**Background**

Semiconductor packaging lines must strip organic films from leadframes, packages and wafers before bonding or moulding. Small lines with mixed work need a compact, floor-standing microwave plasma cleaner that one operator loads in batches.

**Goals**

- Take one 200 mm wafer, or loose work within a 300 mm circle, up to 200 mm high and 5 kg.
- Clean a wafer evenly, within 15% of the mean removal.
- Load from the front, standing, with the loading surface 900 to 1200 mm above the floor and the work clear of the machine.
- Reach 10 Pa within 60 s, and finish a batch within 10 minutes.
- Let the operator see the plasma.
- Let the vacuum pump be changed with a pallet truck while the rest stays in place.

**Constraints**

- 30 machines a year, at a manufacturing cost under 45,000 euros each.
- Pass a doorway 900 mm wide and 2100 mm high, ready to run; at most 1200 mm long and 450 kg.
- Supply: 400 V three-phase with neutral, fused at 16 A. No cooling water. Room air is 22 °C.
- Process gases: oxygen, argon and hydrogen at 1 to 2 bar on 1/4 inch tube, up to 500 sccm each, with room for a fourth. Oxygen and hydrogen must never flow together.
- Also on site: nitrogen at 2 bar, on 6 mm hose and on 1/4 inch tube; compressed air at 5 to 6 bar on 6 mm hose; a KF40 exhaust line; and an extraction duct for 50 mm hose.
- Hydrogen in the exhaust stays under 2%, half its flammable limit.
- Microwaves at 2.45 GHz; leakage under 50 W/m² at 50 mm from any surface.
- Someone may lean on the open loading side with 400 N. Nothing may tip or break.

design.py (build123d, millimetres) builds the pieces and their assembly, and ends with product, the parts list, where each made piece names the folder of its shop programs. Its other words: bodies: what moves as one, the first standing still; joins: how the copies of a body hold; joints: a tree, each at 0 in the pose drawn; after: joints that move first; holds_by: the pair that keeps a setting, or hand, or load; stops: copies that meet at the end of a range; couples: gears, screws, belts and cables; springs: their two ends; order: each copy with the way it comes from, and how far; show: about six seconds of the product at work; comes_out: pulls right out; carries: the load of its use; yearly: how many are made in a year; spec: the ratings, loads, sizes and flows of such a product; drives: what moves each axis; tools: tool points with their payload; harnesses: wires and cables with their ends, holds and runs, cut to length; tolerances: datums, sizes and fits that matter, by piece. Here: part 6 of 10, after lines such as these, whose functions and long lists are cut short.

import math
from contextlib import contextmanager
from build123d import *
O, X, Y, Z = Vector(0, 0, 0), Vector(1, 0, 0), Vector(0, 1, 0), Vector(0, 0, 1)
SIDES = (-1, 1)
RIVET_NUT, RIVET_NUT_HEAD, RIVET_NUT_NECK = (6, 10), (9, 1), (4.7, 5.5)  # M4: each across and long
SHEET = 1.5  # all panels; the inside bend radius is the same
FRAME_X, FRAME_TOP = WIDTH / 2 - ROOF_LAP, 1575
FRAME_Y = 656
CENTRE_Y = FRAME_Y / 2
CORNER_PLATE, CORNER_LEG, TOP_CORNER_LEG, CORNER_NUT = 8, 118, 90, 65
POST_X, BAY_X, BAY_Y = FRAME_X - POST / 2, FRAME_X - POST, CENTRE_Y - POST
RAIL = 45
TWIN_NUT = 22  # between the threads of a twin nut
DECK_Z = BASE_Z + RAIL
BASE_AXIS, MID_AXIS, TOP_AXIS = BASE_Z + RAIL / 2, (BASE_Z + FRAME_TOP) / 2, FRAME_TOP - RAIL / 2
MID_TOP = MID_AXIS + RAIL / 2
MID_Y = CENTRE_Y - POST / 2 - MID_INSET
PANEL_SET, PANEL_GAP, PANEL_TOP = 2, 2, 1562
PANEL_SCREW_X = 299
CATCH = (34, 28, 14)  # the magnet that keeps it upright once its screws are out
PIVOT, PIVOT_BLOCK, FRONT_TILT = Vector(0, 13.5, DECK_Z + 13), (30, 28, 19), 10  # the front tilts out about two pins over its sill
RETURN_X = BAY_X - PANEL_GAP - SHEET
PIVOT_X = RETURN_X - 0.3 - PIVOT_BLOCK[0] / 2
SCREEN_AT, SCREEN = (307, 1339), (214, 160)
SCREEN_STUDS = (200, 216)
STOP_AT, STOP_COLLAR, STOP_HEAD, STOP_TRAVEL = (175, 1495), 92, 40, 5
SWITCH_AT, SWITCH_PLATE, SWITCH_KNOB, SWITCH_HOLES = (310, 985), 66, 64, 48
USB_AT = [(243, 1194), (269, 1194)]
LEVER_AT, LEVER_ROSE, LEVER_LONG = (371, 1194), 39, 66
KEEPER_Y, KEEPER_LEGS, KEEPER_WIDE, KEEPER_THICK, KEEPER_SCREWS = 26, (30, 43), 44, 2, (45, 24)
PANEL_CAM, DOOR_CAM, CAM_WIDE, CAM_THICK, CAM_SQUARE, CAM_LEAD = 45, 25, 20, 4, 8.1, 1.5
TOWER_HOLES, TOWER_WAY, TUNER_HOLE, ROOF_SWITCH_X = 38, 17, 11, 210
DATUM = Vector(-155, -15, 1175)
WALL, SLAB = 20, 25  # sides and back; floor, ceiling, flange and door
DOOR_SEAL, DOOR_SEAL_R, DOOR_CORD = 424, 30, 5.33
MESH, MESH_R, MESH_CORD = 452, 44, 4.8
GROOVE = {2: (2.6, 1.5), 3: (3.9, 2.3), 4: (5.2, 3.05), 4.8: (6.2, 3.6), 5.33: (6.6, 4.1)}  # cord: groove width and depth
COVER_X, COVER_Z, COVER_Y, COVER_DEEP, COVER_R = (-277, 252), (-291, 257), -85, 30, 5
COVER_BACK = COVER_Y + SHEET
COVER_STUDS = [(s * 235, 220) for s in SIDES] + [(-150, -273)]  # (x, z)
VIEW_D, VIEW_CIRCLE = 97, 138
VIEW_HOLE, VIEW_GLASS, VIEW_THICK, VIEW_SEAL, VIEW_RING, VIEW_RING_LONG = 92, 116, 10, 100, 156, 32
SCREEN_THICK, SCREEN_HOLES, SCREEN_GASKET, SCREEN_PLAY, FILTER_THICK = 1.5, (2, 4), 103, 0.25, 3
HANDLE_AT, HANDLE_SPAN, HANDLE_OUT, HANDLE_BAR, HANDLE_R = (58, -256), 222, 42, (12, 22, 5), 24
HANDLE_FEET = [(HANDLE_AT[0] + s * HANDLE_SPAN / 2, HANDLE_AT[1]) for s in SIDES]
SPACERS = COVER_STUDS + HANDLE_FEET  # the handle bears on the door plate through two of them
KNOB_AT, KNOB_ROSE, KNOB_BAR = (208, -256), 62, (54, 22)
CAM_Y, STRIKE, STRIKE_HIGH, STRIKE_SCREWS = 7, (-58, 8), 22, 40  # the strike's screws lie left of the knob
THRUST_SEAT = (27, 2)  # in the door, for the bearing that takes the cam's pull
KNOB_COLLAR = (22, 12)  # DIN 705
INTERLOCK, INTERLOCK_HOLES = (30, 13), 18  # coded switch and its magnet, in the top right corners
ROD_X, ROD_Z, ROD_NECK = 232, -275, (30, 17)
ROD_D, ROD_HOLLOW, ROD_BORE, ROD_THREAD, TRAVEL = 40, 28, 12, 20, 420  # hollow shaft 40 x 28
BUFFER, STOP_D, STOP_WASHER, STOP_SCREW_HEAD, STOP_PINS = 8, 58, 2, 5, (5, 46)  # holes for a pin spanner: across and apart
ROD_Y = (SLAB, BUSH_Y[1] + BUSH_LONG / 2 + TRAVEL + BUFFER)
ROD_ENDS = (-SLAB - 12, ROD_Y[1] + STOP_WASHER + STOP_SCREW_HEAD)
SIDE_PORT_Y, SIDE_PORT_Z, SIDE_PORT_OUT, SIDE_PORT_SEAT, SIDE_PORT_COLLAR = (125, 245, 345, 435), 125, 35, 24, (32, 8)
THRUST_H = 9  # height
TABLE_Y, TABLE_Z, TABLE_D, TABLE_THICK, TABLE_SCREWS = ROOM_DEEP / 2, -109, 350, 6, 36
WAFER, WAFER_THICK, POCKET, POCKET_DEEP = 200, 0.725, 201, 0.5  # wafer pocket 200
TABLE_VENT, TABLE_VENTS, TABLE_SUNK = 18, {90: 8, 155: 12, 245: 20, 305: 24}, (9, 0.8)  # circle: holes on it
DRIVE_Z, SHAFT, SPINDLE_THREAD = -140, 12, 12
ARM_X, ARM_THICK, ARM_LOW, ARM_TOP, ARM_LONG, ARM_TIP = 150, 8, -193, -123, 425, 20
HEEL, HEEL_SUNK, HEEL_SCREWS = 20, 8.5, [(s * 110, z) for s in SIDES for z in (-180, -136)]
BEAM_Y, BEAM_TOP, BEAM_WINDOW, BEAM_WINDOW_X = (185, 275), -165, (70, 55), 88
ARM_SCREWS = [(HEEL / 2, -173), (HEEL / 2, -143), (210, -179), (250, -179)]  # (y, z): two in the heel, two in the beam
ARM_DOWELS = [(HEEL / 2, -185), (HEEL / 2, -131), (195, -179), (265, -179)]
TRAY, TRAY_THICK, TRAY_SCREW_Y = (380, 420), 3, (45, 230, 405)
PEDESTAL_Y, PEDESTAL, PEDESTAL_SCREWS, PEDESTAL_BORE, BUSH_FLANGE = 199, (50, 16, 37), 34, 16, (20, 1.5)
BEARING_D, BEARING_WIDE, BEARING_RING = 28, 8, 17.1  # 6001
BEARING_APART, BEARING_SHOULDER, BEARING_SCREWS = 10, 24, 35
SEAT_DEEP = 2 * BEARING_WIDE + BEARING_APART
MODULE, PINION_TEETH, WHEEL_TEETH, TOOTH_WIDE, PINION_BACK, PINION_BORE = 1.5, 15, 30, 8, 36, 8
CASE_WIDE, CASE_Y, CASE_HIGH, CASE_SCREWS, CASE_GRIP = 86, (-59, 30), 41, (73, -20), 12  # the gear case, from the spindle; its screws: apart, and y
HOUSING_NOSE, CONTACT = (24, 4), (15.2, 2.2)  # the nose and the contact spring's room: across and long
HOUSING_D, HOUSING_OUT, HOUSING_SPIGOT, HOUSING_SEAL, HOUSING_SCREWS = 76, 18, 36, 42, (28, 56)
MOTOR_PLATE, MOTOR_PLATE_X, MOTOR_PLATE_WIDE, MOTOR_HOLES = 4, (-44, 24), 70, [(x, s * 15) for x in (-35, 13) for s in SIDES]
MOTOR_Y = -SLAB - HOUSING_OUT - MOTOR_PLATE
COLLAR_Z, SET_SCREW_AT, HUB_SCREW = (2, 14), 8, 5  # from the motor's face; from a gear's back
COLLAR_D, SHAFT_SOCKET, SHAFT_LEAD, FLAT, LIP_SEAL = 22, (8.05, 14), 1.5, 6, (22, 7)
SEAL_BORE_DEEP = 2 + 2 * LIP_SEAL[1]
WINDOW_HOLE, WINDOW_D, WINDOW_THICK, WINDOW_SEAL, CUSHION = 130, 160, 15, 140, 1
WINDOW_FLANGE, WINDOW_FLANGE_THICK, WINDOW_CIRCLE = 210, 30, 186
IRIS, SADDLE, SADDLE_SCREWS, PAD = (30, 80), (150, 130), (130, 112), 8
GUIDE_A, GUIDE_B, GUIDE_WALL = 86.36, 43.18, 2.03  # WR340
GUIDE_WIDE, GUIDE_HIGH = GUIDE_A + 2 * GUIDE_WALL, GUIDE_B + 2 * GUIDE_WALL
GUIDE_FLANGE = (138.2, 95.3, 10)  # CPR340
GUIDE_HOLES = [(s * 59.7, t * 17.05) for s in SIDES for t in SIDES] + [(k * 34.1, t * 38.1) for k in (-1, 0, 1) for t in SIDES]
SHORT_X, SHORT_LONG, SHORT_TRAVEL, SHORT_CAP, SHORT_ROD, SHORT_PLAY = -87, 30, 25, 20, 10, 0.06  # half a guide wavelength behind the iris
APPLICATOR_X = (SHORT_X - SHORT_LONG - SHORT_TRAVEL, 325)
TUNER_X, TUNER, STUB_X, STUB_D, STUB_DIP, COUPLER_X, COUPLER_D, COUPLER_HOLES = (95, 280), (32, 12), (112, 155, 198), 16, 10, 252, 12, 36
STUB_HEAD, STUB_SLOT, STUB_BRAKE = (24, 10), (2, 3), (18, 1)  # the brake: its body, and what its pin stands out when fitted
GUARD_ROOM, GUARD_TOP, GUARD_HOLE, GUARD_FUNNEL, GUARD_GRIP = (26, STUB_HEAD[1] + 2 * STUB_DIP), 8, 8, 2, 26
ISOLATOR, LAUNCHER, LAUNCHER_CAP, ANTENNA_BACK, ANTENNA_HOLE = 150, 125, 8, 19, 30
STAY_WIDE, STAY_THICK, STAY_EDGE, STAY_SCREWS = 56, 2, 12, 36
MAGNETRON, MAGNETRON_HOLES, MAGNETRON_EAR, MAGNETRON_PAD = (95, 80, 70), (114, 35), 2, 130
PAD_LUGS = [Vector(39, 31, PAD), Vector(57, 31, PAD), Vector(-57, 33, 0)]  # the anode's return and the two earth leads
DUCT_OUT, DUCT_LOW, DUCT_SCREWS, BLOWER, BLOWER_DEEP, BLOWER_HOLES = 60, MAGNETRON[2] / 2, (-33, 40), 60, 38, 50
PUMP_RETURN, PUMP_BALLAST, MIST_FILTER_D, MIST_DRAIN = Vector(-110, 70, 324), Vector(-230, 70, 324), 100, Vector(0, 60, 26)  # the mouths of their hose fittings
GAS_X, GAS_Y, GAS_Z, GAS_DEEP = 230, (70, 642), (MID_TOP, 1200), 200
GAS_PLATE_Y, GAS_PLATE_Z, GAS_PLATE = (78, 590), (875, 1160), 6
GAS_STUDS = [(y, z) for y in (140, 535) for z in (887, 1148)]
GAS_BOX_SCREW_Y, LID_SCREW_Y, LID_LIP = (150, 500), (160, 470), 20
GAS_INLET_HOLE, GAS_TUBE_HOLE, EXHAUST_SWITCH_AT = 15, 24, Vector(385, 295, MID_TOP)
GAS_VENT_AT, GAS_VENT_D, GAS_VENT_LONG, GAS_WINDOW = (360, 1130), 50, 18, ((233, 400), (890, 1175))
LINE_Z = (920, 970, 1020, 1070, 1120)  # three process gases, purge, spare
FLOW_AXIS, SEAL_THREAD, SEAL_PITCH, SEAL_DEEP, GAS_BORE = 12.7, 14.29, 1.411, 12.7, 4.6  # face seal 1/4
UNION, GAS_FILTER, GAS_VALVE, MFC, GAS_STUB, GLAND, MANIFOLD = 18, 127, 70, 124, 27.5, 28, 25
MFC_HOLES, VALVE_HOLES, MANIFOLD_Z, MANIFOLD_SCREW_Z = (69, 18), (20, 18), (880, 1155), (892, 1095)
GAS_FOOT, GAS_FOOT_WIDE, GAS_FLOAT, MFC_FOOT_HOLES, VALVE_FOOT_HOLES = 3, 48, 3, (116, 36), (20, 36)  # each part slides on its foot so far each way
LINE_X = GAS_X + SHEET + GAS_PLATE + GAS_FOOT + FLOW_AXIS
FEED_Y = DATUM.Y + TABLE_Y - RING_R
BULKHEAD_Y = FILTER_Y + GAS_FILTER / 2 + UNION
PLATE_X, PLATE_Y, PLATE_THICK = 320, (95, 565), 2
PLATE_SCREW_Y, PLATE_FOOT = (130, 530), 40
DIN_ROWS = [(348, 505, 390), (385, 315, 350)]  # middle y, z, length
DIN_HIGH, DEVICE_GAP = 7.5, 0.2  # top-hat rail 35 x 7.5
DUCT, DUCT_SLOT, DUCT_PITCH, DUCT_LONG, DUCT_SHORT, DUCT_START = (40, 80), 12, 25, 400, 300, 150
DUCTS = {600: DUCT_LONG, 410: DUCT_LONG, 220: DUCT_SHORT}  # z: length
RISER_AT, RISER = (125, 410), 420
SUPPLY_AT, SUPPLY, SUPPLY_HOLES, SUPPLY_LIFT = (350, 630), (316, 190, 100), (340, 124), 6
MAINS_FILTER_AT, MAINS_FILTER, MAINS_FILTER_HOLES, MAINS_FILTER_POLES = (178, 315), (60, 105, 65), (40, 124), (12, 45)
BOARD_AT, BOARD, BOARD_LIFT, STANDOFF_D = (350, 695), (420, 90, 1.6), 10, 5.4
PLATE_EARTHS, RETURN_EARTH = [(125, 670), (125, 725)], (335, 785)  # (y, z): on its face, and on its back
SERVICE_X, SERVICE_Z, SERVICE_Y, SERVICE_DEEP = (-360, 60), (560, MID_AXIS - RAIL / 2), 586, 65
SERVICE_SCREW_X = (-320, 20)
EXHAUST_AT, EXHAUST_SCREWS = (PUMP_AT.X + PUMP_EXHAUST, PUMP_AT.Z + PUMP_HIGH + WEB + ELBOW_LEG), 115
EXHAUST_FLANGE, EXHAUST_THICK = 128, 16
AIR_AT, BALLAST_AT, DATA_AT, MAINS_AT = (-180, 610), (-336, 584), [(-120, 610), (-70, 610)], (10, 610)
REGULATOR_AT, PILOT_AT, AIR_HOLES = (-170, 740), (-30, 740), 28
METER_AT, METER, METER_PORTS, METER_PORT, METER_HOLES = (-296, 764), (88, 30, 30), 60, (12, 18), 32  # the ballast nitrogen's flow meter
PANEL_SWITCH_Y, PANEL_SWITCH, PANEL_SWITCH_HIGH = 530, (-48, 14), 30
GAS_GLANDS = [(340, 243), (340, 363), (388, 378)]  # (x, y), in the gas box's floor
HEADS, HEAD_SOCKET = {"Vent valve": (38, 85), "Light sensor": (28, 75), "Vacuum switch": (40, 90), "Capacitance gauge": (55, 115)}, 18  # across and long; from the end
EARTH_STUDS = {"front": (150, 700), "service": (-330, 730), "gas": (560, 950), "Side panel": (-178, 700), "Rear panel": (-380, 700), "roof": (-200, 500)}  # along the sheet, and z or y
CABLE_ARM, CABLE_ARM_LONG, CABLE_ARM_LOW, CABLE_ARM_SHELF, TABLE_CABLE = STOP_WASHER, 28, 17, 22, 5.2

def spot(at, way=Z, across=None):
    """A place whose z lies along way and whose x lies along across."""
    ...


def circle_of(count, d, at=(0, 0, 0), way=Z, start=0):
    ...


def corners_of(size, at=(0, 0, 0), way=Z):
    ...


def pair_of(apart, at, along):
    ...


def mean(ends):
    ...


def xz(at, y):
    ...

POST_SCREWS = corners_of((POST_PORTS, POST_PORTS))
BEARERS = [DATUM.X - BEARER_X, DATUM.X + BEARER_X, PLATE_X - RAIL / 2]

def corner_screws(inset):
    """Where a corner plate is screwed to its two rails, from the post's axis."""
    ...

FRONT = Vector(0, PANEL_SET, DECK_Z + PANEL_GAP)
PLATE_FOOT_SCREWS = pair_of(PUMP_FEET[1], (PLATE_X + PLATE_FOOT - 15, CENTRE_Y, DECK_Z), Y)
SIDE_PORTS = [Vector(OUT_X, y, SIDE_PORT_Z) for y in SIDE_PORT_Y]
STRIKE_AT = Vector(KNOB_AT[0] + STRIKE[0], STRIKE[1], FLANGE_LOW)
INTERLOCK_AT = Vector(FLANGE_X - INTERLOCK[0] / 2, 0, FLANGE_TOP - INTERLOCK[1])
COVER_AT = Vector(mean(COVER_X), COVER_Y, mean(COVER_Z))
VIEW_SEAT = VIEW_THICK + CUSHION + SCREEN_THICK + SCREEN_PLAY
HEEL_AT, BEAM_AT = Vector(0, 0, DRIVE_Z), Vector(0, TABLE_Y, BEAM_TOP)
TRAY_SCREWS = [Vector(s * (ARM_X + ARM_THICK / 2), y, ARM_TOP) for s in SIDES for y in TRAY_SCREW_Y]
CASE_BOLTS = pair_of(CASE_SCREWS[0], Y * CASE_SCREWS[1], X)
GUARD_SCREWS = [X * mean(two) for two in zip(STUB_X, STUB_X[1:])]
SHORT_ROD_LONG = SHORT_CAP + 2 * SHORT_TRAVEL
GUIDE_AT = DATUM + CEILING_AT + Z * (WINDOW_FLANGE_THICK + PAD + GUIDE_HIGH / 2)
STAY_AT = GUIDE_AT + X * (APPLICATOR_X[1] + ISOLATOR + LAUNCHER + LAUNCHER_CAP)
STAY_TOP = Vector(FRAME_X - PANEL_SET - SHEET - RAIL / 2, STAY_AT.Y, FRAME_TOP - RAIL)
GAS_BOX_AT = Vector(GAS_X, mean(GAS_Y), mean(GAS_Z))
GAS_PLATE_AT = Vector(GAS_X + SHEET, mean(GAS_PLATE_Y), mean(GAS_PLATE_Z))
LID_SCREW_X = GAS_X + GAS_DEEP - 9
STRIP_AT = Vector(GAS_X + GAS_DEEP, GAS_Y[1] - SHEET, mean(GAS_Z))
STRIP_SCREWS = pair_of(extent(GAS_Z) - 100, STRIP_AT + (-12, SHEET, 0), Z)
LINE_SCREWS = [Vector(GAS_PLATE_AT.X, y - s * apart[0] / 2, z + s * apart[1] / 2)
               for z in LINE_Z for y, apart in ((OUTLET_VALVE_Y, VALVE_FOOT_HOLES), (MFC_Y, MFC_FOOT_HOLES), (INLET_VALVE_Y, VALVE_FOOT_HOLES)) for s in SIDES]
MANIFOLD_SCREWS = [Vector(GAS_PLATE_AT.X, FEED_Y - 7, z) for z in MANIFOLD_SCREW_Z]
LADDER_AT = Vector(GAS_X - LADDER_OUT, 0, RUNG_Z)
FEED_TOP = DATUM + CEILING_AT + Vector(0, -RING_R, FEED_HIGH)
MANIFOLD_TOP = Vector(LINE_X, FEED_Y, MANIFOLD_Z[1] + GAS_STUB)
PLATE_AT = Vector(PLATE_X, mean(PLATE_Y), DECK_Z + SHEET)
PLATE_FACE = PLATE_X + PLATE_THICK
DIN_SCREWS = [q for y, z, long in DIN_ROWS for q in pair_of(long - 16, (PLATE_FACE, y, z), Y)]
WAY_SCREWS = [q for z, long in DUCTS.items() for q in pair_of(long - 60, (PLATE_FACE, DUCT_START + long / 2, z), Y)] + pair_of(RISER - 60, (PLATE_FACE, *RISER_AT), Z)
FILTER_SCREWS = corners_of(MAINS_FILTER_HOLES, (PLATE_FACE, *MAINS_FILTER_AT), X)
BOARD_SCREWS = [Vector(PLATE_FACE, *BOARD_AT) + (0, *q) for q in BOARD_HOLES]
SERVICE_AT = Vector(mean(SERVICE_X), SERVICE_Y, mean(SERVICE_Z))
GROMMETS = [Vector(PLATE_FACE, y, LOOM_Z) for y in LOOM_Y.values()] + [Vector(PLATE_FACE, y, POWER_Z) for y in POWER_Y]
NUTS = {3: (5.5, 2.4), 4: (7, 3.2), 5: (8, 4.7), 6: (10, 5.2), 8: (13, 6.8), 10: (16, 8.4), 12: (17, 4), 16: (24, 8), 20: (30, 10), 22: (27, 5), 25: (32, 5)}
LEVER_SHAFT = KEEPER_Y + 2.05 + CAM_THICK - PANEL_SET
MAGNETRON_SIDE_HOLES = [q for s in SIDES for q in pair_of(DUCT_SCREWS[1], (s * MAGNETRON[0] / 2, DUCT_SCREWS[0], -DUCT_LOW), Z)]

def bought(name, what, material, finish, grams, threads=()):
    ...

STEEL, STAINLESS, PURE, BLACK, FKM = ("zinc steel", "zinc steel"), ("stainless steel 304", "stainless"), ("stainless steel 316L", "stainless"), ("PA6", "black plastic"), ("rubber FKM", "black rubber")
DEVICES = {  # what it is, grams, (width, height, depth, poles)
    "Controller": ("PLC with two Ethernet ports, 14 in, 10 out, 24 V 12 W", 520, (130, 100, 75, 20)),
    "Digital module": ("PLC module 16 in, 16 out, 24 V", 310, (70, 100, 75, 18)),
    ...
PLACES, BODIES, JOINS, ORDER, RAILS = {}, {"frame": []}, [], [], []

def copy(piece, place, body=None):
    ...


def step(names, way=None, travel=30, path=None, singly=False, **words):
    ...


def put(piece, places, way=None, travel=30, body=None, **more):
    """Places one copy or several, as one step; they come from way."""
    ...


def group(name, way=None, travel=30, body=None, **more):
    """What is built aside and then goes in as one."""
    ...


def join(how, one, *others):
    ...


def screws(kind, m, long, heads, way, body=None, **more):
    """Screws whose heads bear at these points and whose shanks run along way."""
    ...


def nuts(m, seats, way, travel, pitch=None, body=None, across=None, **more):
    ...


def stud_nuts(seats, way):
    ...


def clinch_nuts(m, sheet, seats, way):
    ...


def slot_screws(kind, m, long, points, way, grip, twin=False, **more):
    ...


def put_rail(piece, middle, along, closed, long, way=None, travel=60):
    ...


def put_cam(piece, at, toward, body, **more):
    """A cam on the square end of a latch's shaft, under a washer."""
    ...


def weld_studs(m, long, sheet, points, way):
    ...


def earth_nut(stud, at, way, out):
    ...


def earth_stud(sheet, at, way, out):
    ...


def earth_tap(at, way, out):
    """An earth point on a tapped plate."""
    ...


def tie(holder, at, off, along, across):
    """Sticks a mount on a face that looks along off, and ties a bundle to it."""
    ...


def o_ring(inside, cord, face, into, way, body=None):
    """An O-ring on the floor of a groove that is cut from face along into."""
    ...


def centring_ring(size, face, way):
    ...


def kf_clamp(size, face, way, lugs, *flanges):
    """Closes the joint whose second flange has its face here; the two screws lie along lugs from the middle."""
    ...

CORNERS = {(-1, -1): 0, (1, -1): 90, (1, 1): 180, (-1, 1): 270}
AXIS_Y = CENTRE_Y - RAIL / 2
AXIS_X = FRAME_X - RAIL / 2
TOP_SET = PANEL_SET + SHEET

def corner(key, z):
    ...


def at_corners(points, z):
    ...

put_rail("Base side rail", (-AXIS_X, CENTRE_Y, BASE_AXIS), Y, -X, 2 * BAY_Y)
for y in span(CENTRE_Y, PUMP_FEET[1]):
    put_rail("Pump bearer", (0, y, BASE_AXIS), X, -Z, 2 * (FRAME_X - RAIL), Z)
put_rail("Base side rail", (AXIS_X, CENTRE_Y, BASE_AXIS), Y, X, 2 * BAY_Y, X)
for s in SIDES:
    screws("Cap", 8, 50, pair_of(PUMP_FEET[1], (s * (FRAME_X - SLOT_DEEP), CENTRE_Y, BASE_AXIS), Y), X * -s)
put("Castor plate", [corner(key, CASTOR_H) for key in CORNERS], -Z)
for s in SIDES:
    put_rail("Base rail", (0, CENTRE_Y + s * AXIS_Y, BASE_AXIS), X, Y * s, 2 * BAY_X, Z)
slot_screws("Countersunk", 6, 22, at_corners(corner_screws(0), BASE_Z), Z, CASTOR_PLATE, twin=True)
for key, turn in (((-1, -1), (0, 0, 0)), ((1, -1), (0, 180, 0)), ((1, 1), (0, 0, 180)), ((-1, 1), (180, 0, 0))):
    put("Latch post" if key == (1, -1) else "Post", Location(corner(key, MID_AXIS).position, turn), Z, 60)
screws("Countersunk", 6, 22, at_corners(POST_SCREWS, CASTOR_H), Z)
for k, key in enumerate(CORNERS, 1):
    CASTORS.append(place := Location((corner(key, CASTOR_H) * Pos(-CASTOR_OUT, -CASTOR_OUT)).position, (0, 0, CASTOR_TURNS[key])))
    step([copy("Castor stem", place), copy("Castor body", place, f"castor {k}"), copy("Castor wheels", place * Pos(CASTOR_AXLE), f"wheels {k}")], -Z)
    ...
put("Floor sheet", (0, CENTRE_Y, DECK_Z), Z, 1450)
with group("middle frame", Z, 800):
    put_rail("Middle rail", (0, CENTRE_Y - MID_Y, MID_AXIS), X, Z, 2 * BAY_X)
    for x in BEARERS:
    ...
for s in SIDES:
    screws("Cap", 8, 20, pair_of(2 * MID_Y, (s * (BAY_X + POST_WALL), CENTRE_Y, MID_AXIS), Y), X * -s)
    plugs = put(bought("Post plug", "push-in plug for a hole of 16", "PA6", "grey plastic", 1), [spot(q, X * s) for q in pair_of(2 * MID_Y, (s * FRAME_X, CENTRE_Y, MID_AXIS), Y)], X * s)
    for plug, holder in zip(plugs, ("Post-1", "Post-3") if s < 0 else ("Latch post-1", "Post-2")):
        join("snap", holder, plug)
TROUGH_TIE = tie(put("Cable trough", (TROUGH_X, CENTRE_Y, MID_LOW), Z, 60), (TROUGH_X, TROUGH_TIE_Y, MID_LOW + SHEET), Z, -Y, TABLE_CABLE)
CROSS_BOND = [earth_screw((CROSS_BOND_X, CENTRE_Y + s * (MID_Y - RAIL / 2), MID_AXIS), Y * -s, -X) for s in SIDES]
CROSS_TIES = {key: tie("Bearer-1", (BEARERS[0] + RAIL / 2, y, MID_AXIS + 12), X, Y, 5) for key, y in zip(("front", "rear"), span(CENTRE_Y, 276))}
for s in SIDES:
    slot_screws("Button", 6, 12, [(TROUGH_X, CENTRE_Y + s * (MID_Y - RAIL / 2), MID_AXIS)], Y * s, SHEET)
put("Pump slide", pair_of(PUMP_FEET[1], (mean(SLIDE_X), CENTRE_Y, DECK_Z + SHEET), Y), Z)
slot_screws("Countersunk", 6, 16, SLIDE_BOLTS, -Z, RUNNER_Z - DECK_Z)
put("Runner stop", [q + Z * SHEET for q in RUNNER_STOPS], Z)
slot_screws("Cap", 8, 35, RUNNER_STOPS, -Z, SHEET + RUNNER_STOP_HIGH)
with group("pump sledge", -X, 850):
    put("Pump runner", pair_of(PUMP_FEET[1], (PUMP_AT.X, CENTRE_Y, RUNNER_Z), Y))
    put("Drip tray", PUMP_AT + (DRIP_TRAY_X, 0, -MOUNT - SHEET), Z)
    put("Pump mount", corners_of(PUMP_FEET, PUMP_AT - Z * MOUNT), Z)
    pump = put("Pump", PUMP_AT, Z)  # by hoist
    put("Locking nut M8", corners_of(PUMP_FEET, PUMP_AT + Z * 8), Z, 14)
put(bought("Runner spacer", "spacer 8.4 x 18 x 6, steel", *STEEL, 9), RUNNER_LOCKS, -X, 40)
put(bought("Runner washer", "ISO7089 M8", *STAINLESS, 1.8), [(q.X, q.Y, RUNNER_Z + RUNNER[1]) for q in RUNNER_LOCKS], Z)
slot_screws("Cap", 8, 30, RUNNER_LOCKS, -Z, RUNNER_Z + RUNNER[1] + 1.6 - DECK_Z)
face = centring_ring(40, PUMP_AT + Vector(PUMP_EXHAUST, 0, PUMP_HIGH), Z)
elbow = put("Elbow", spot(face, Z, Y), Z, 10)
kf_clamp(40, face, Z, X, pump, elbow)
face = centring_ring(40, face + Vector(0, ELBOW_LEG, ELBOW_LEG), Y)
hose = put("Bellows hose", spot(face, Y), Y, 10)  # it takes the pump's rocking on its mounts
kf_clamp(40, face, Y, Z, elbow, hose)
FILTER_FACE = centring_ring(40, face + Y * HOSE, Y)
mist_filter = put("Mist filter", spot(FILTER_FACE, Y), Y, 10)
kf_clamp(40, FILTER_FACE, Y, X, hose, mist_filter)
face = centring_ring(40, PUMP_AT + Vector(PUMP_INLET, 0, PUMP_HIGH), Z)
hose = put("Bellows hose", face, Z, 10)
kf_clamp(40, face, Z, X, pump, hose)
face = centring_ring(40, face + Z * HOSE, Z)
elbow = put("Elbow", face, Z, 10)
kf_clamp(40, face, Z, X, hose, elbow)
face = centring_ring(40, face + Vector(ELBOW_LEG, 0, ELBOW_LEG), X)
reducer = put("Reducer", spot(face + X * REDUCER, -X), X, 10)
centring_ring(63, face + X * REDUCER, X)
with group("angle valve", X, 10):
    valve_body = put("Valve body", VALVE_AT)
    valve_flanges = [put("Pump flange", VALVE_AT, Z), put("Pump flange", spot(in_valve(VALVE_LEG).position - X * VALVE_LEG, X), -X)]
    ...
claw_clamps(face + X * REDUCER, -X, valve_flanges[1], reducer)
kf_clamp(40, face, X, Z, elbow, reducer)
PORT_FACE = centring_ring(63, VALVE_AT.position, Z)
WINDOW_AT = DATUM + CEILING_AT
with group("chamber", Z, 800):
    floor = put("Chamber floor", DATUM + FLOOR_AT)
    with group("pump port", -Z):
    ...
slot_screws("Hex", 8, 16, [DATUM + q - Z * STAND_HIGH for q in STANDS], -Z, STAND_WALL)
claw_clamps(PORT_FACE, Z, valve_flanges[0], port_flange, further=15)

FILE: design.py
# Gas box
with group("gas box", Z, 750):
    box = put("Gas box", GAS_BOX_AT)
    join("weld", box, put("Gas box spigot", spot(xz(GAS_VENT_AT, GAS_Y[1]), Y), Y), ladder := put("Cable ladder", LADDER_AT, -X))
    join("weld", box, put("Inlet retainer", spot((LINE_X, GAS_Y[1], LINE_Z[2]), Y, Z), Y))
    weld_studs(4, 16, box, [(GAS_PLATE_AT.X, *q) for q in GAS_STUDS], X)
    GAS_EARTH = earth_stud(box, (GAS_X, *EARTH_STUDS["gas"]), -X, -Z)
    for z, way in zip(GAS_Z, (Z, -Z)):
        clinch_nuts(3, box, [Vector(LID_SCREW_X, y, z) + way * SHEET for y in LID_SCREW_Y], way)
    with group("gas panel", X, GAS_DEEP):
        manifold = put("Manifold", (LINE_X, FEED_Y, MANIFOLD_Z[0]))
        join("weld", manifold, put("Gas stub", MANIFOLD_TOP - Z * GAS_STUB, Z), *put("Gas stub", [spot((LINE_X, FEED_Y + MANIFOLD / 2, z), Y) for z in LINE_Z], Y))
        put("Gas plate", GAS_PLATE_AT, -X)
        screws("Countersunk", 4, 10, MANIFOLD_SCREWS, X)
        y = FEED_Y + MANIFOLD / 2 + GAS_STUB
        put("Gas cap", spot((LINE_X, y, LINE_Z[4]), Y, Z), Y)
        for pieces, long in ((["Gas valve"] * 4, GAS_VALVE), (["Flow controller"] * 3 + ["Needle valve"], MFC), (["Gas valve"] * 4, GAS_VALVE), (["Gas filter"] * 4, GAS_FILTER), ([], 0)):
            put("Gas union", [spot((LINE_X, y + UNION / 2, z), Y, Z) for z in LINE_Z[:4]], Y)
            y += UNION + long
            foot, feet = ("Valve foot", VALVE_HOLES) if long == GAS_VALVE else ("Controller foot", MFC_HOLES)
            for piece, z in zip(pieces, LINE_Z):
                if piece == "Gas filter":
                    put(piece, spot((LINE_X, y - long / 2, z), Y), Y)
                    continue
                with group(f"{piece.lower()} {len(PLACES.get(piece, [])) + 1}", Y):
                    put(piece, place := spot((LINE_X - FLOW_AXIS, y - long / 2, z), X))
                    put(foot, place, -X)
                    screws("Countersunk", 4, 8, [place.position + (-GAS_FOOT, s * feet[0] / 2, s * feet[1] / 2) for s in SIDES], X)
        screws("Cap", 4, 8, [q + X * (GAS_PLATE + GAS_FOOT) for q in LINE_SCREWS[:24]], -X)  # once the face seals are tight
    stud_nuts([(GAS_PLATE_AT.X + GAS_PLATE, *q) for q in GAS_STUDS], X)
    put("Inlet nut", [spot((LINE_X, GAS_Y[1] - SHEET, z), -Y, Z) for z in LINE_Z[:4]], X, GAS_DEEP)
    put("Inlet shim", [spot((LINE_X, GAS_Y[1], z), Y) for z in LINE_Z[:4]], Y)
    put("Gas inlet", [spot((LINE_X, BULKHEAD_Y, z), Y, Z) for z in LINE_Z[:4]], Y)
    join("snap", box, put(bought("Spare inlet plug", "push-in plug for a hole of 15", *BLACK, 1), spot((LINE_X, GAS_Y[1], LINE_Z[4]), Y), Y))
    with group("gas box strip", X):
        clinch_nuts(3, put("Gas box strip", STRIP_AT), [q - Y * (2 * SHEET) for q in STRIP_SCREWS], -Y)
    screws("Button", 3, 6, STRIP_SCREWS, -Y)
slot_screws("Button", 6, 12, [(BEARERS[2], y, MID_TOP) for y in GAS_BOX_SCREW_Y], -Z, SHEET)
with group("gas tube", Z, 50):
    join("weld", put("Gas tube", FEED_TOP + Z * GLAND), *put("Gas gland", [MANIFOLD_TOP, FEED_TOP], -Z))
for s in SIDES:
    join("snap", box, put("Tube grommet half", spot((LINE_X, FEED_Y, GAS_Z[1]), Z, X * s), path=[Z * 20, Y * (s * 20), X * 60]))

# Gauges and vent valve
for piece, port, stub in zip(HEADS, SIDE_PORTS, stubs):
    face = centring_ring(16, DATUM + port + X * SIDE_PORT_OUT, X)
    kf_clamp(16, face, X, Z, stub, put(piece, spot(face, X), X, 10))

# Microwave line
TUNER_AT = GUIDE_AT + Z * (GUIDE_HIGH / 2)
ISOLATOR_AT = GUIDE_AT + X * APPLICATOR_X[1]
LAUNCHER_AT = ISOLATOR_AT + X * ISOLATOR
MAGNETRON_AT = LAUNCHER_AT + Vector(LAUNCHER - ANTENNA_BACK, 0, -GUIDE_HIGH / 2 - PAD)
with group("applicator", Z):
    tube = put("Applicator guide", GUIDE_AT)
    join("weld", tube, put("Saddle", WINDOW_AT + Z * WINDOW_FLANGE_THICK, -Z), put("Tuner block", TUNER_AT + X * mean(TUNER_X), Z),
         put("Short cap", GUIDE_AT + X * APPLICATOR_X[0], -X), put("Guide flange", spot(ISOLATOR_AT, -X), X))
    with group("short", X, 550, "short"):
        put("Sliding short", GUIDE_AT + X * SHORT_X)
        put("Short rod", spot(GUIDE_AT + X * (SHORT_X - SHORT_LONG), -X), -X)
    put("Short knob", spot(GUIDE_AT + X * (SHORT_X - SHORT_LONG - SHORT_ROD_LONG), -X), -X, body="short")
    short_lock = screws("Cap", 5, 25, [GUIDE_AT + (APPLICATOR_X[0] - SHORT_CAP / 2, 0, (SHORT_ROD - SHORT_PLAY) / 2 + 25)], -Z)[0]
    step([copy("Tuning stub", GUIDE_AT + (x, 0, GUIDE_B / 2 - STUB_DIP), f"stub {k}") for k, x in enumerate(STUB_X, 1)], Z)
    stub_brakes = put("Stub brake", [spot(TUNER_AT + (x, STUB_D / 2 + sum(STUB_BRAKE), TUNER[1] / 2), Y) for x in STUB_X], Y, 20)  # they drag on the threads at all times, so nothing is locked after tuning
    put("Stub guard", TUNER_AT + (STUB_X[1], 0, TUNER[1]), Z)
    screws("Cap", 5, 35, [TUNER_AT + q + Z * (TUNER[1] + GUARD_GRIP) for q in GUARD_SCREWS], -Z)
    put("Coupler", TUNER_AT + (COUPLER_X, 0, TUNER[1]), Z)
    screws("Cap", 4, 12, pair_of(COUPLER_HOLES, TUNER_AT + (COUPLER_X, 0, TUNER[1] + 4), X), -Z)
screws("Cap", 6, 20, corners_of(SADDLE_SCREWS, WINDOW_AT + Z * (WINDOW_FLANGE_THICK + PAD)), -Z)
put("Isolator", ISOLATOR_AT, Z, 100)
screws("Cap", 6, 20, [ISOLATOR_AT + (-GUIDE_FLANGE[2], *q) for q in GUIDE_HOLES], X, singly=True)
with group("launcher", Z, 200):
    tube = put("Launcher guide", LAUNCHER_AT)
    join("weld", tube, put("Guide flange", spot(LAUNCHER_AT, X), -X), put("Launcher cap", LAUNCHER_AT + X * LAUNCHER, X), put("Magnetron pad", MAGNETRON_AT, -Z))
    put("Magnetron", MAGNETRON_AT, -Z, 45)
    screws("Cap", 5, 8, corners_of(MAGNETRON_HOLES, MAGNETRON_AT - Z * MAGNETRON_EAR), Z)
    ANODE_LUG, LAUNCHER_LUG, RETURN_LUG = [earth_tap(MAGNETRON_AT + q, Z if q.Z else -Z, Y) for q in PAD_LUGS]
    at = MAGNETRON_AT - (0, DUCT_OUT, DUCT_LOW)
    with group("blower", -Y):
        clinch_nuts(3, put("Air duct", at), corners_of((BLOWER_HOLES, BLOWER_HOLES), at + Y * SHEET, Y), Y)
        put("Blower", spot(at, -Y), -Y)
        screws("Cap", 3, 45, corners_of((BLOWER_HOLES, BLOWER_HOLES), at - Y * BLOWER_DEEP, Y), Y)
    for s in SIDES:
        screws("Button", 4, 6, [MAGNETRON_AT + q + X * (s * SHEET) for q in MAGNETRON_SIDE_HOLES if q.X * s > 0], X * -s)
screws("Cap", 6, 20, [LAUNCHER_AT + (GUIDE_FLANGE[2], *q) for q in GUIDE_HOLES], -X, singly=True)

# Electrics
ROWS = [["Control supply", "Safety relay", "Safety relay", "Analogue module", "Analogue module", "Digital module", "Controller"],
        ["Control breaker", "Generator breaker", "Contactor", "Contactor", "Pump breaker", "Contactor", *[name for live in (2, 3, 4, 2) for name in ["Terminal"] * live + ["Earth terminal"]]]]
DUCT_PLACES = [("Wire duct" if long == DUCT_LONG else "Short duct", spot((PLATE_FACE, DUCT_START + long / 2, z), X)) for z, long in DUCTS.items()] + [("Riser duct", spot((PLATE_FACE, *RISER_AT), X, Z))]
SUPPLY_PLACE = spot((PLATE_X, *SUPPLY_AT), -X, -Y)
with group("electrics", X, 330):
    plate = put("Mounting plate", PLATE_AT)
    join("snap", plate, *put("Grommet", [spot(q, X) for q in GROMMETS], X))
    clinch_nuts(5, plate, corners_of(SUPPLY_HOLES, (PLATE_FACE, *SUPPLY_AT), X), X)
    clinch_nuts(4, plate, [q - X * PLATE_THICK for q in DIN_SCREWS + WAY_SCREWS + FILTER_SCREWS], -X)
    join("press", plate, *put("Board standoff", [spot(q, X) for q in BOARD_SCREWS], -X))
    put("Magnetron supply", SUPPLY_PLACE, -X)
    screws("Button", 5, 8, corners_of(SUPPLY_HOLES, (PLATE_X - 2, *SUPPLY_AT), X), X)
    earth_bolts = screws("Button", 6, 16, [(PLATE_X, *q) for q in PLATE_EARTHS], X)
    nuts(6, [(PLATE_FACE, *q) for q in PLATE_EARTHS], X, 16)
    PLATE_LUGS = [earth_nut(bolt, (PLATE_FACE + NUTS[6][1], *q), X, Z * s) for bolt, q, s in zip(earth_bolts, PLATE_EARTHS, SIDES)]
    return_bolt = screws("Button", 6, 16, [(PLATE_FACE, *RETURN_EARTH)], -X)[0]
    nuts(6, [(PLATE_X, *RETURN_EARTH)], -X, 16)
    PLATE_RETURN = earth_nut(return_bolt, (PLATE_X - NUTS[6][1], *RETURN_EARTH), -X, Y)
    rails = [put(piece, spot((PLATE_FACE, y, z), X), X) for piece, (y, z, _) in zip(("Long device rail", "Short device rail"), DIN_ROWS)]
    put("Mains filter", spot((PLATE_FACE, *MAINS_FILTER_AT), X), X)
    screws("Button", 4, 6, [q + X for q in DIN_SCREWS + FILTER_SCREWS], -X)
    ducts = step([copy(*entry) for entry in DUCT_PLACES], X)
    screws("Button", 4, 6, [q + X * 2 for q in WAY_SCREWS], -X)
    for row, holder, (y, z, _) in zip(ROWS, rails, DIN_ROWS):
        widths = [DEVICES[name][2][0] + DEVICE_GAP for name in row]
        names = [copy(name, spot((PLATE_FACE + DIN_HIGH, y + sum(widths[:k]) + (widths[k] - sum(widths)) / 2, z), X)) for k, name in enumerate(row)]
        join("snap", holder, *step(names, X, singly=True))
    put("Interface board", spot((PLATE_FACE + BOARD_LIFT, *BOARD_AT), X), X)
    screws("Button", 3, 6, [q + X * (BOARD_LIFT + BOARD[2]) for q in BOARD_SCREWS], -X)
slot_screws("Button", 6, 12, [(PLATE_X, y, MID_AXIS) for y in PLATE_SCREW_Y], -X, PLATE_THICK)
slot_screws("Button", 6, 14, PLATE_FOOT_SCREWS, -Z, SHEET + PLATE_THICK)
glands = put("Loom gland", [spot((*q, MID_TOP), -Z, Y) for q in GAS_GLANDS], -Z)
nuts(20, [(*q, MID_TOP + SHEET) for q in GAS_GLANDS], Z, 15, 1.5)
put("Exhaust switch", spot(EXHAUST_SWITCH_AT, -Z), -Z)
nuts(12, [EXHAUST_SWITCH_AT + Z * SHEET], Z, 15, 1)

with group("services", Y, 150):
    SERVICE_EARTH = earth_stud(put("Service plate", SERVICE_AT), xz(EARTH_STUDS["service"], SERVICE_Y), -Y, Z)
    for piece, places, m, pitch in (("Air inlet", [AIR_AT, BALLAST_AT], 16, 1), ("Data socket", DATA_AT, 22, 1.5), ("Mains gland", [MAINS_AT], 25, 1.5)):
        put(piece, [spot(xz(q, SERVICE_Y + SHEET), Y) for q in places], Y)
        nuts(m, [xz(q, SERVICE_Y) for q in places], -Y, 30, pitch)
    for piece, at in (("Air regulator", REGULATOR_AT), ("Pilot valve", PILOT_AT)):
        put(piece, spot(xz(at, SERVICE_Y), -Y), -Y)
        screws("Button", 4, 10, pair_of(AIR_HOLES, xz(at, SERVICE_Y + SHEET), X), -Y)
    put("Ballast meter", spot(xz(METER_AT, SERVICE_Y + SHEET), Y, Z), Y)
    screws("Button", 4, 10, pair_of(METER_HOLES, xz(METER_AT, SERVICE_Y), Z), Y)
    bulkhead = put("Exhaust bulkhead", spot(xz(EXHAUST_AT, SERVICE_Y + SHEET), Y), Y, 45)
    screws("Button", 4, 10, circle_of(4, EXHAUST_SCREWS, xz(EXHAUST_AT, SERVICE_Y), Y, 45), Y)
slot_screws("Button", 6, 12, [(x, CENTRE_Y + MID_Y, SERVICE_Z[1]) for x in SERVICE_SCREW_X], Z, SHEET)
for way in (X, Z):
    screws("Tipped set", 5, 10, [xz(EXHAUST_AT, SERVICE_Y + SHEET + EXHAUST_THICK / 2) + way * (MIST_FILTER_D / 2 + 10)], -way, path=[way * 16, Y * 90])

# Top of the frame
for s in SIDES:
    put_rail("Top rail", (0, CENTRE_Y + s * (AXIS_Y - TOP_SET), TOP_AXIS), X, Y if s < 0 else -Z, 2 * BAY_X, Z)
    put_rail("Top side rail", (s * (AXIS_X - TOP_SET), CENTRE_Y, TOP_AXIS), Y, X * -s, 2 * BAY_Y, Z)
put("Corner plate", [corner(key, FRAME_TOP) for key in CORNERS], Z)
screws("Countersunk", 6, 18, at_corners(POST_SCREWS, FRAME_TOP + CORNER_PLATE), -Z)
slot_screws("Countersunk", 6, 18, at_corners(corner_screws(TOP_SET), FRAME_TOP), -Z, CORNER_PLATE, twin=True)
put("Launcher stay", STAY_AT, X, 90)
screws("Button", 5, 8, pair_of(STAY_SCREWS, STAY_AT + X * STAY_THICK, Y), -X)
slot_screws("Button", 6, 12, [STAY_TOP], Z, STAY_THICK)
REAR_RAIL_Y = FRAME_Y - TOP_SET - RAIL
for at, off, out in [(Vector(s * (AXIS_X - TOP_SET), PANEL_SWITCH_Y, FRAME_TOP - RAIL), -Z, X * s) for s in SIDES] + [(Vector(ROOF_SWITCH_X, REAR_RAIL_Y, TOP_AXIS), -Y, Z)]:
    put("Panel switch", spot(at, off, out), out, 80)
    slot_screws("Cap", 4, 40, pair_of(TWIN_NUT, at, off.cross(out)), -off, PANEL_SWITCH_HIGH, twin=True)
for s in SIDES:
    put("Panel catch", spot(at := Vector(s * (AXIS_X - TOP_SET), CENTRE_Y, FRAME_TOP - RAIL), -Z, X * s), X * s, 60)
    slot_screws("Cap", 5, 25, [at], Z, CATCH[2])

# Front panel
INSIDE = PANEL_SET + SHEET
KEEPER_NUTS = pair_of(KEEPER_SCREWS[1], (BAY_X, KEEPER_SCREWS[0], LEVER_AT[1]), Z)
join("crimp", "Latch post-1", *put("Rivet nut", [spot(q, -X) for q in KEEPER_NUTS], -X))
put("Keeper", (BAY_X - RIVET_NUT_HEAD[1], KEEPER_Y, LEVER_AT[1]), -Y, 60)
screws("Button", 4, 14, [q - X * (RIVET_NUT_HEAD[1] + KEEPER_THICK) for q in KEEPER_NUTS], X, path=[X * -60, Y * -80])
with group("front", -Y, 250, "front"):
    weld_studs(4, 12, front := put("Front panel", FRONT), corners_of(SCREEN_STUDS, xz(SCREEN_AT, INSIDE), Y), Y)
    FRONT_EARTH = earth_stud(front, xz(EARTH_STUDS["front"], INSIDE), Y, Z)
    FRONT_TIES = {key: tie(front, (122, INSIDE, z), Y, Z, across) for key, z, across in (("panel", 1320, 8.5), ("top", 1440, 5.2))}
    DATA_TIE = tie(front, (150, INSIDE, 1170), Y, Z, 12)
    SWITCH_TIES = {key: tie(front, (350, INSIDE, z), Y, Z, 12.5) for key, z in (("under rail", 790), ("over rail", 885))}
    join("weld", front, put("Front stay", PIVOT + X * RETURN_X, -X))
    for s in SIDES:
        with group(f"pivot {len(PLACES.get('Pivot block', [])) + 1}", body="frame", path=[X * (-2 * s * PANEL_GAP), Y * 40]):
            join("press", put("Pivot block", (s * PIVOT_X, RAIL / 2, DECK_Z)), put("Dowel pin", spot(PIVOT + X * (s * (BAY_X - 0.5)), X * -s), X * s))
    step([copy(piece, spot(xz(SCREEN_AT, INSIDE), -Y)) for piece in ("Touch computer", "Touch glass")], Y)
    stud_nuts(corners_of(SCREEN_STUDS, xz(SCREEN_AT, INSIDE + 2), Y), Y)
    place = spot(xz(STOP_AT, PANEL_SET), -Y)
    put("Stop collar", place, -Y)
    step([copy("Stop button body", place), copy("Stop button head", place, "stop button")], -Y, 40)
    put("Stop contacts", place, Y)
    place = spot(xz(SWITCH_AT, PANEL_SET), -Y)
    put("Main switch body", place, Y)
    put("Main switch plate", place, -Y)
    screws("Button", 4, 16, corners_of((SWITCH_HOLES, SWITCH_HOLES), xz(SWITCH_AT, PANEL_SET - 4), Y), Y)
    put("Main switch knob", place, -Y, body="switch knob")
    put("USB socket", [spot(xz(q, PANEL_SET), -Y) for q in USB_AT], -Y)
    nuts(16, [xz(q, INSIDE) for q in USB_AT], Y, 30, 1, across=Z)
    place = spot(xz(LEVER_AT, PANEL_SET), -Y)
    step([copy("Panel latch housing", place), copy("Panel lever", place, "panel lever")], -Y, 40)
    nuts(22, [xz(LEVER_AT, INSIDE)], Y, 35, 1.5)
for s in SIDES:
    slot_screws("Cap", 6, 30, [(s * PIVOT_X, RAIL / 2, DECK_Z)], -Z, PIVOT_BLOCK[2], path=[Z * 32, Y * 65, X * (s * 150)])
FRONT_SCREWS = pair_of(2 * PANEL_SCREW_X, (0, INSIDE, TOP_AXIS), X)
for k, q in enumerate(FRONT_SCREWS, 1):
    slot_screws("Button", 5, 12, [q], Y, SHEET, body=f"front screw {k}")
OVER_GAS_BOX = [Y * 12, Z * 30, Y * 100, X * 200]
put_cam("Panel cam", xz(LEVER_AT, PANEL_SET + LEVER_SHAFT), X, "panel lever", path=OVER_GAS_BOX)

# Drawer
DOOR_FRONT = DATUM - Y * SLAB
HOUSING_AT, MOTOR_AT = DOOR_FRONT + Z * DRIVE_Z, DATUM + (0, MOTOR_Y, DRIVE_Z)
SPINDLE_AT, TABLE_AT = DATUM + BEAM_AT, DATUM + (0, TABLE_Y, TABLE_Z)
PINION_AT = DATUM + (0, TABLE_Y - PINION_BACK, DRIVE_Z)
RODS = pair_of(2 * ROD_X, DATUM + Z * ROD_Z, X)
THRUST_AT = DOOR_FRONT + xz(KNOB_AT, THRUST_SEAT[1])


def bearing(kind, place, way, body, seat):
    outer, inner = step([copy(f"{kind} bearing outer", place), copy(f"{kind} bearing inner", place, body)], way)
    join("press", seat, outer)
    return inner


with group("drawer", -Y, 700, "drawer"):
    door = put("Door plate", DATUM)
    join("snap", door, *[put(piece, spot(DATUM + Y * (cord / 2 - GROOVE[cord][1]), Y), Y) for piece, cord in (("Door seal", DOOR_CORD), ("Mesh gasket", MESH_CORD))])  # squeezed into their dovetails
    put("Door magnet", DATUM + INTERLOCK_AT - Y * (SLAB / 2), Z)
    screws("Cap", 3, 16, pair_of(INTERLOCK_HOLES, DATUM + INTERLOCK_AT + (0, -SLAB / 2, INTERLOCK[1] - 3), X), -Z)
    o_ring(VIEW_SEAL, 3, DOOR_FRONT, Y, -Y)
    for piece, out in (("Viewport glass", 0), ("Viewport cushion", VIEW_THICK), ("Viewport screen", VIEW_THICK + CUSHION), ("Screen gasket", VIEW_SEAT + GROOVE[4][1] - 2), ("Viewport clamp", 0)):
        put(piece, spot(DOOR_FRONT - Y * out, -Y), -Y)
    screws("Cap", 5, 35, circle_of(6, VIEW_CIRCLE, DOOR_FRONT - Y * (VIEW_RING_LONG - 7), Y, 30), Y)
    put("UV filter", spot(DOOR_FRONT - Y * (VIEW_RING_LONG - FILTER_THICK), -Y), -Y)
    put("Viewport bezel", spot(DOOR_FRONT - Y * VIEW_RING_LONG, -Y), -Y)
    o_ring(HOUSING_SEAL, 3, HOUSING_AT, Y, -Y)
    with group("table drive", -Y, 290):
        housing, place = put("Seal housing", spot(HOUSING_AT, -Y)), spot(MOTOR_AT, Y)
        for deep in (SEAL_BORE_DEEP, SEAL_BORE_DEEP - LIP_SEAL[1]):
            join("press", housing, put("Lip seal", spot(HOUSING_AT + Y * deep, -Y), -Y, 40))
        with group("shaft and bearing", -Y, 290):  # a sleeve on the outer ring presses both into the housing
            shaft = put("Drive shaft", place, body="drive shaft")
            join("press", bearing("Shaft", spot(HOUSING_AT, -Y), -Y, "drive shaft", housing), shaft)  # by its inner ring, with a cap as deep as the collar is long
        put("Contact spring", spot(DATUM + HEEL_AT + Y * (HOUSING_NOSE[1] - CONTACT[1] / 2), Y), Y, 240)
        put("Drive collar", place, -Y, body="drive shaft")
        with group("table motor", -Y):
            step([copy("Gear motor", MOTOR_PLACE := spot(MOTOR_AT, Y, -X)), copy("Gear motor shaft", place, "drive shaft")])
            put("Motor plate", MOTOR_PLACE, Y)
            screws("Countersunk", 4, 10, [(MOTOR_PLACE * Pos(*q, MOTOR_PLATE)).position for q in MOTOR_HOLES], -Y)
        screws("Set", 4, 8, [MOTOR_AT + (COLLAR_D / 2, SET_SCREW_AT, 0)], -X, "drive shaft", path=[X * 50])
    screws("Cap", 5, 35, corners_of(HOUSING_SCREWS, MOTOR_AT, Y), Y)
    with group("tray frame", Y, 240):
        heel = put("Tray heel", DATUM + HEEL_AT)
        put("Tray arm", pair_of(2 * ARM_X + ARM_THICK, DATUM + Z * ARM_TOP, X), Z, 80)
        beam = put("Tray beam", SPINDLE_AT, -Z)
        for s in SIDES:
            screws("Vented cap", 6, 20, [DATUM + (s * (ARM_X + ARM_THICK), *q) for q in ARM_SCREWS], X * -s)
        for s in SIDES:  # with the frame squared and screwed tight, each dowel's hole is reamed through the arm into heel or beam
            pins = put("Dowel pin", [spot(DATUM + (s * (ARM_X + ARM_THICK), *q), X * -s) for q in ARM_DOWELS], X * s)  # a flat ground along each vents its hole
            join("press", heel, *pins[:2])
            join("press", beam, *pins[2:])
        bearing("Table", SPINDLE_AT - Z * SEAT_DEEP, Z, "turntable", beam)
        put("Outer spacer", SPINDLE_AT + Z * (BEARING_WIDE - SEAT_DEEP), Z)
        put("Bearing spacer", SPINDLE_AT + Z * (BEARING_WIDE - SEAT_DEEP), Z, body="turntable")
        bearing("Table", SPINDLE_AT - Z * BEARING_WIDE, Z, "turntable", beam)
        put(bought("Bearing washer", "ISO7089 M4", *STAINLESS, 0.3), pair_of(BEARING_SCREWS, SPINDLE_AT, X), Z)  # they lap the upper outer ring
        screws("Vented button", 4, 10, pair_of(BEARING_SCREWS, SPINDLE_AT + Z * 0.8, X), -Z)
        with group("pedestal", Z):
            pedestal = put("Pedestal", DATUM + (0, PEDESTAL_Y, BEAM_TOP))
            join("press", pedestal, put("Pedestal bush", spot(DATUM + (0, PEDESTAL_Y + PEDESTAL[1] / 2, DRIVE_Z), -Y), Y))
    screws("Vented cap", 8, 25, [DATUM + xz(q, HEEL - HEEL_SUNK) for q in HEEL_SCREWS], -Y, path=[Y * 45, Z * 120])
    screws("Vented cap", 5, 40, pair_of(PEDESTAL_SCREWS, DATUM + (0, PEDESTAL_Y, BEAM_TOP + PEDESTAL[2] - 6), X), -Z)  # once the shaft has lined the pedestal up
    put("Bevel pinion", spot(PINION_AT, Y), Y, body="drive shaft")
    screws("Set", 4, 6, [PINION_AT + (PINION_BORE / 2 + 5.5, HUB_SCREW, 0)], -X, "drive shaft")
    put("Bevel wheel", SPINDLE_AT, Y, 50, "turntable")
    put("Gear case", SPINDLE_AT, Z, 50)
    screws("Vented cap", 4, 20, [SPINDLE_AT + q + Z * CASE_GRIP for q in CASE_BOLTS], -Z, path=[Z * 60])
    put("Spindle", SPINDLE_AT, Z, 90, "turntable")
    put("Spindle washer", at := SPINDLE_AT - Z * (SEAT_DEEP + 1.2), -Z, body="turntable")
    put(bought("Spindle lock washer", "wedge lock washer pair M5, DIN 25201, 5.4 x 9 x 2.2", *PURE, 0.6), at := at - Z * 2.2, -Z, body="turntable")
    screws("Vented button", 5, 12, [at], Z, "turntable")
    screws("Set", 4, 6, [SPINDLE_AT + (SHAFT / 2 + 5.5, 0, HUB_SCREW)], -X, "turntable", path=[X * 50])
    put("Load tray", DATUM + (0, TABLE_Y, ARM_TOP), Z)
    screws("Vented button", 4, 10, [DATUM + q + Z * TRAY_THICK for q in TRAY_SCREWS], -Z)
    table = put("Turntable", TABLE_AT, Z, body="turntable")
    screws("Countersunk", 4, 12, circle_of(3, TABLE_SCREWS, TABLE_AT + Z * (TABLE_THICK - TABLE_SUNK[1])), -Z, "turntable")
    join("rests", table, put("Wafer", TABLE_AT + Z * (TABLE_THICK - POCKET_DEEP), Z, body="turntable"))
    for k, q in enumerate(RODS, 1):
        with group(f"rod {k}", Y, 45):
            put("Guide rod", spot(q, Y))
            nose = put("Rod nose", spot(q, Y), -Y)
    nuts(ROD_THREAD, [q - Y * SLAB for q in RODS], -Y, 15, 1.5)
    join("press", nose, put("Rod bush", spot(RODS[1] + Y * ROD_ENDS[0], -Y), -Y))
    DOOR_TIE = tie(door, DOOR_FRONT + (185, 0, DRIVE_Z + 4), -Y, X, TABLE_CABLE)
    with group("door cover", -Y, 100):
        weld_studs(6, 12, put("Door cover", DATUM + COVER_AT), [DATUM + xz(q, COVER_BACK) for q in COVER_STUDS], Y)
        put("Handle", spot(DATUM + xz(HANDLE_AT, COVER_Y), -Y), -Y)
        screws("Set", 6, 25, [DATUM + xz(q, COVER_BACK + 12) for q in HANDLE_FEET], -Y)  # as studs
        put("Cover spacer", [spot(DATUM + xz(q, COVER_BACK), Y) for q in SPACERS], Y)
        place = spot(DATUM + xz(KNOB_AT, COVER_Y), -Y)
        step([copy("Door latch housing", place), copy("Door knob", place, "door knob")], -Y, 100)
        nuts(22, [DATUM + xz(KNOB_AT, COVER_BACK)], Y, 100, 1.5)
        put("Knob collar", spot(THRUST_AT - Y * THRUST_H, -Y, -Z), Y, 70, "door knob")
        screws("Set", 6, 8, [THRUST_AT - (0, THRUST_H + KNOB_COLLAR[1] / 2, SHAFT / 2 + 8)], Z, "door knob")  # set so that the knob stands clear of its rose
        step([copy(f"Thrust bearing {part}", spot(THRUST_AT, -Y), body) for part, body in (("housing washer", "drawer"), ("balls", "drawer"), ("shaft washer", "door knob"))], Y, 60)  # greased; the cage stands still
    screws("Cap", 6, 30, [DATUM + xz(q, -7) for q in SPACERS], -Y)
    screws("Button", 5, 40, circle_of(6, VIEW_CIRCLE, DATUM + Y * COVER_Y, Y), Y)
    put_cam("Door cam", DATUM + xz(KNOB_AT, CAM_Y + CAM_THICK), -X, "door knob")
put("Stop buffer", [spot(q + Y * (ROD_Y[1] - BUFFER), Y) for q in RODS], Y, body="drawer")
put("Stop washer", spot(RODS[0] + Y * ROD_Y[1], Y), Y, body="drawer")
ARM_AT = RODS[1] + Y * (ROD_Y[1] + CABLE_ARM)
cable_arm = put("Cable arm", ARM_AT, Y, body="drawer")
stop_screws = put("Stop screw", [spot(q + Y * (ROD_Y[1] + STOP_WASHER), Y) for q in RODS], Y, body="drawer")
join("press", stop_screws[1], put("Rod bush", spot(RODS[1] + Y * ROD_ENDS[1], Y), Y, body="drawer"))
put("Door strike", DATUM + STRIKE_AT, -Z, 60)
screws("Cap", 6, 30, pair_of(STRIKE_SCREWS, DATUM + STRIKE_AT - Z * STRIKE_HIGH, X), Z)

# ---- Wiring
# Supplies and loads
#   400 V 3~ N PE, fused 16 A by the house: mains gland, X3, main switch S1, filter Z1, breakers; 2.5 mm2, and 4 mm2 to the switch and back
#   400 V 4.8 A: breaker F3, contactor Q3, X2, pump; 1.5 mm2
#   230 V 8.5 A: breaker F2, contactors Q1 and Q2 in series, X1, magnetron supply; 1.5 mm2
#   4 kV 0.42 A and 3.3 V 10 A: magnetron supply to the two filament tabs, under a boot; 2.5 mm2. The cable's screen is the anode's return, bolted to the magnetron's pad
#   230 V 1.8 A: breaker F1, control supply G1, and through X4 the two filter fans; 0.75 mm2
#   24 V, 7.2 A of 10 A, minus earthed: G1 to the interface board, which fuses computer (1 A), controller and modules (1 A), flow controllers and sensors (0.6 A),
#     the blowers of magnetron and window (1.5 A), the fans of the chamber's walls (0.9 A), and +24V_STOP (2.2 A)
#   Stop button: safety relay K1 parts +24V_RUN from +24V_STOP, and drops the three contactors, all valves and the table motor
#   Door switch and the switches of both side panels and the roof, each in both channels: safety relay K2 drops +24V_GUARD, which feeds the table motor (0.6 A)
#   Generator, channel A: +24V_GUARD, first contact of the vacuum switch (VACUUM), thermostats of magnetron and chamber, coil of Q1
#   Generator, channel B: the controller's GENERATOR_ON, K2, second contact of the vacuum switch, coil of Q2
#   Process gas: VACUUM, the gas box's exhaust switch (EXTRACTED) and the ballast meter's contact (GAS_PERMIT), in series, hold the board's relays K3 and K4, which pass the controller's calls to the valves.
#     The changeover K5 feeds either line 1 (oxygen) or line 3 (hydrogen), never both. With the box's lid off, the suction fails. Only the nitrogen purge needs no permit
#   Flow controllers, gauge, light sensor, coupler, cabinet temperature and the generator's set point: analogue modules A1 and A2; screened
#   Valves and contactor coils: digital module A3. Door sensor, air switch, the three permits, encoder, tower and the motor's bridge: controller A4
#   Earth: X3 to the mounting plate, and from it a ring of leads: front middle rail, rear middle rail, rear top rail, launcher, and back to the plate. Each panel and the chamber have a lead to one of these rails

HARNESSES = []
CORE_COLOURS = ("white", "brown", "green", "yellow", "grey", "pink")
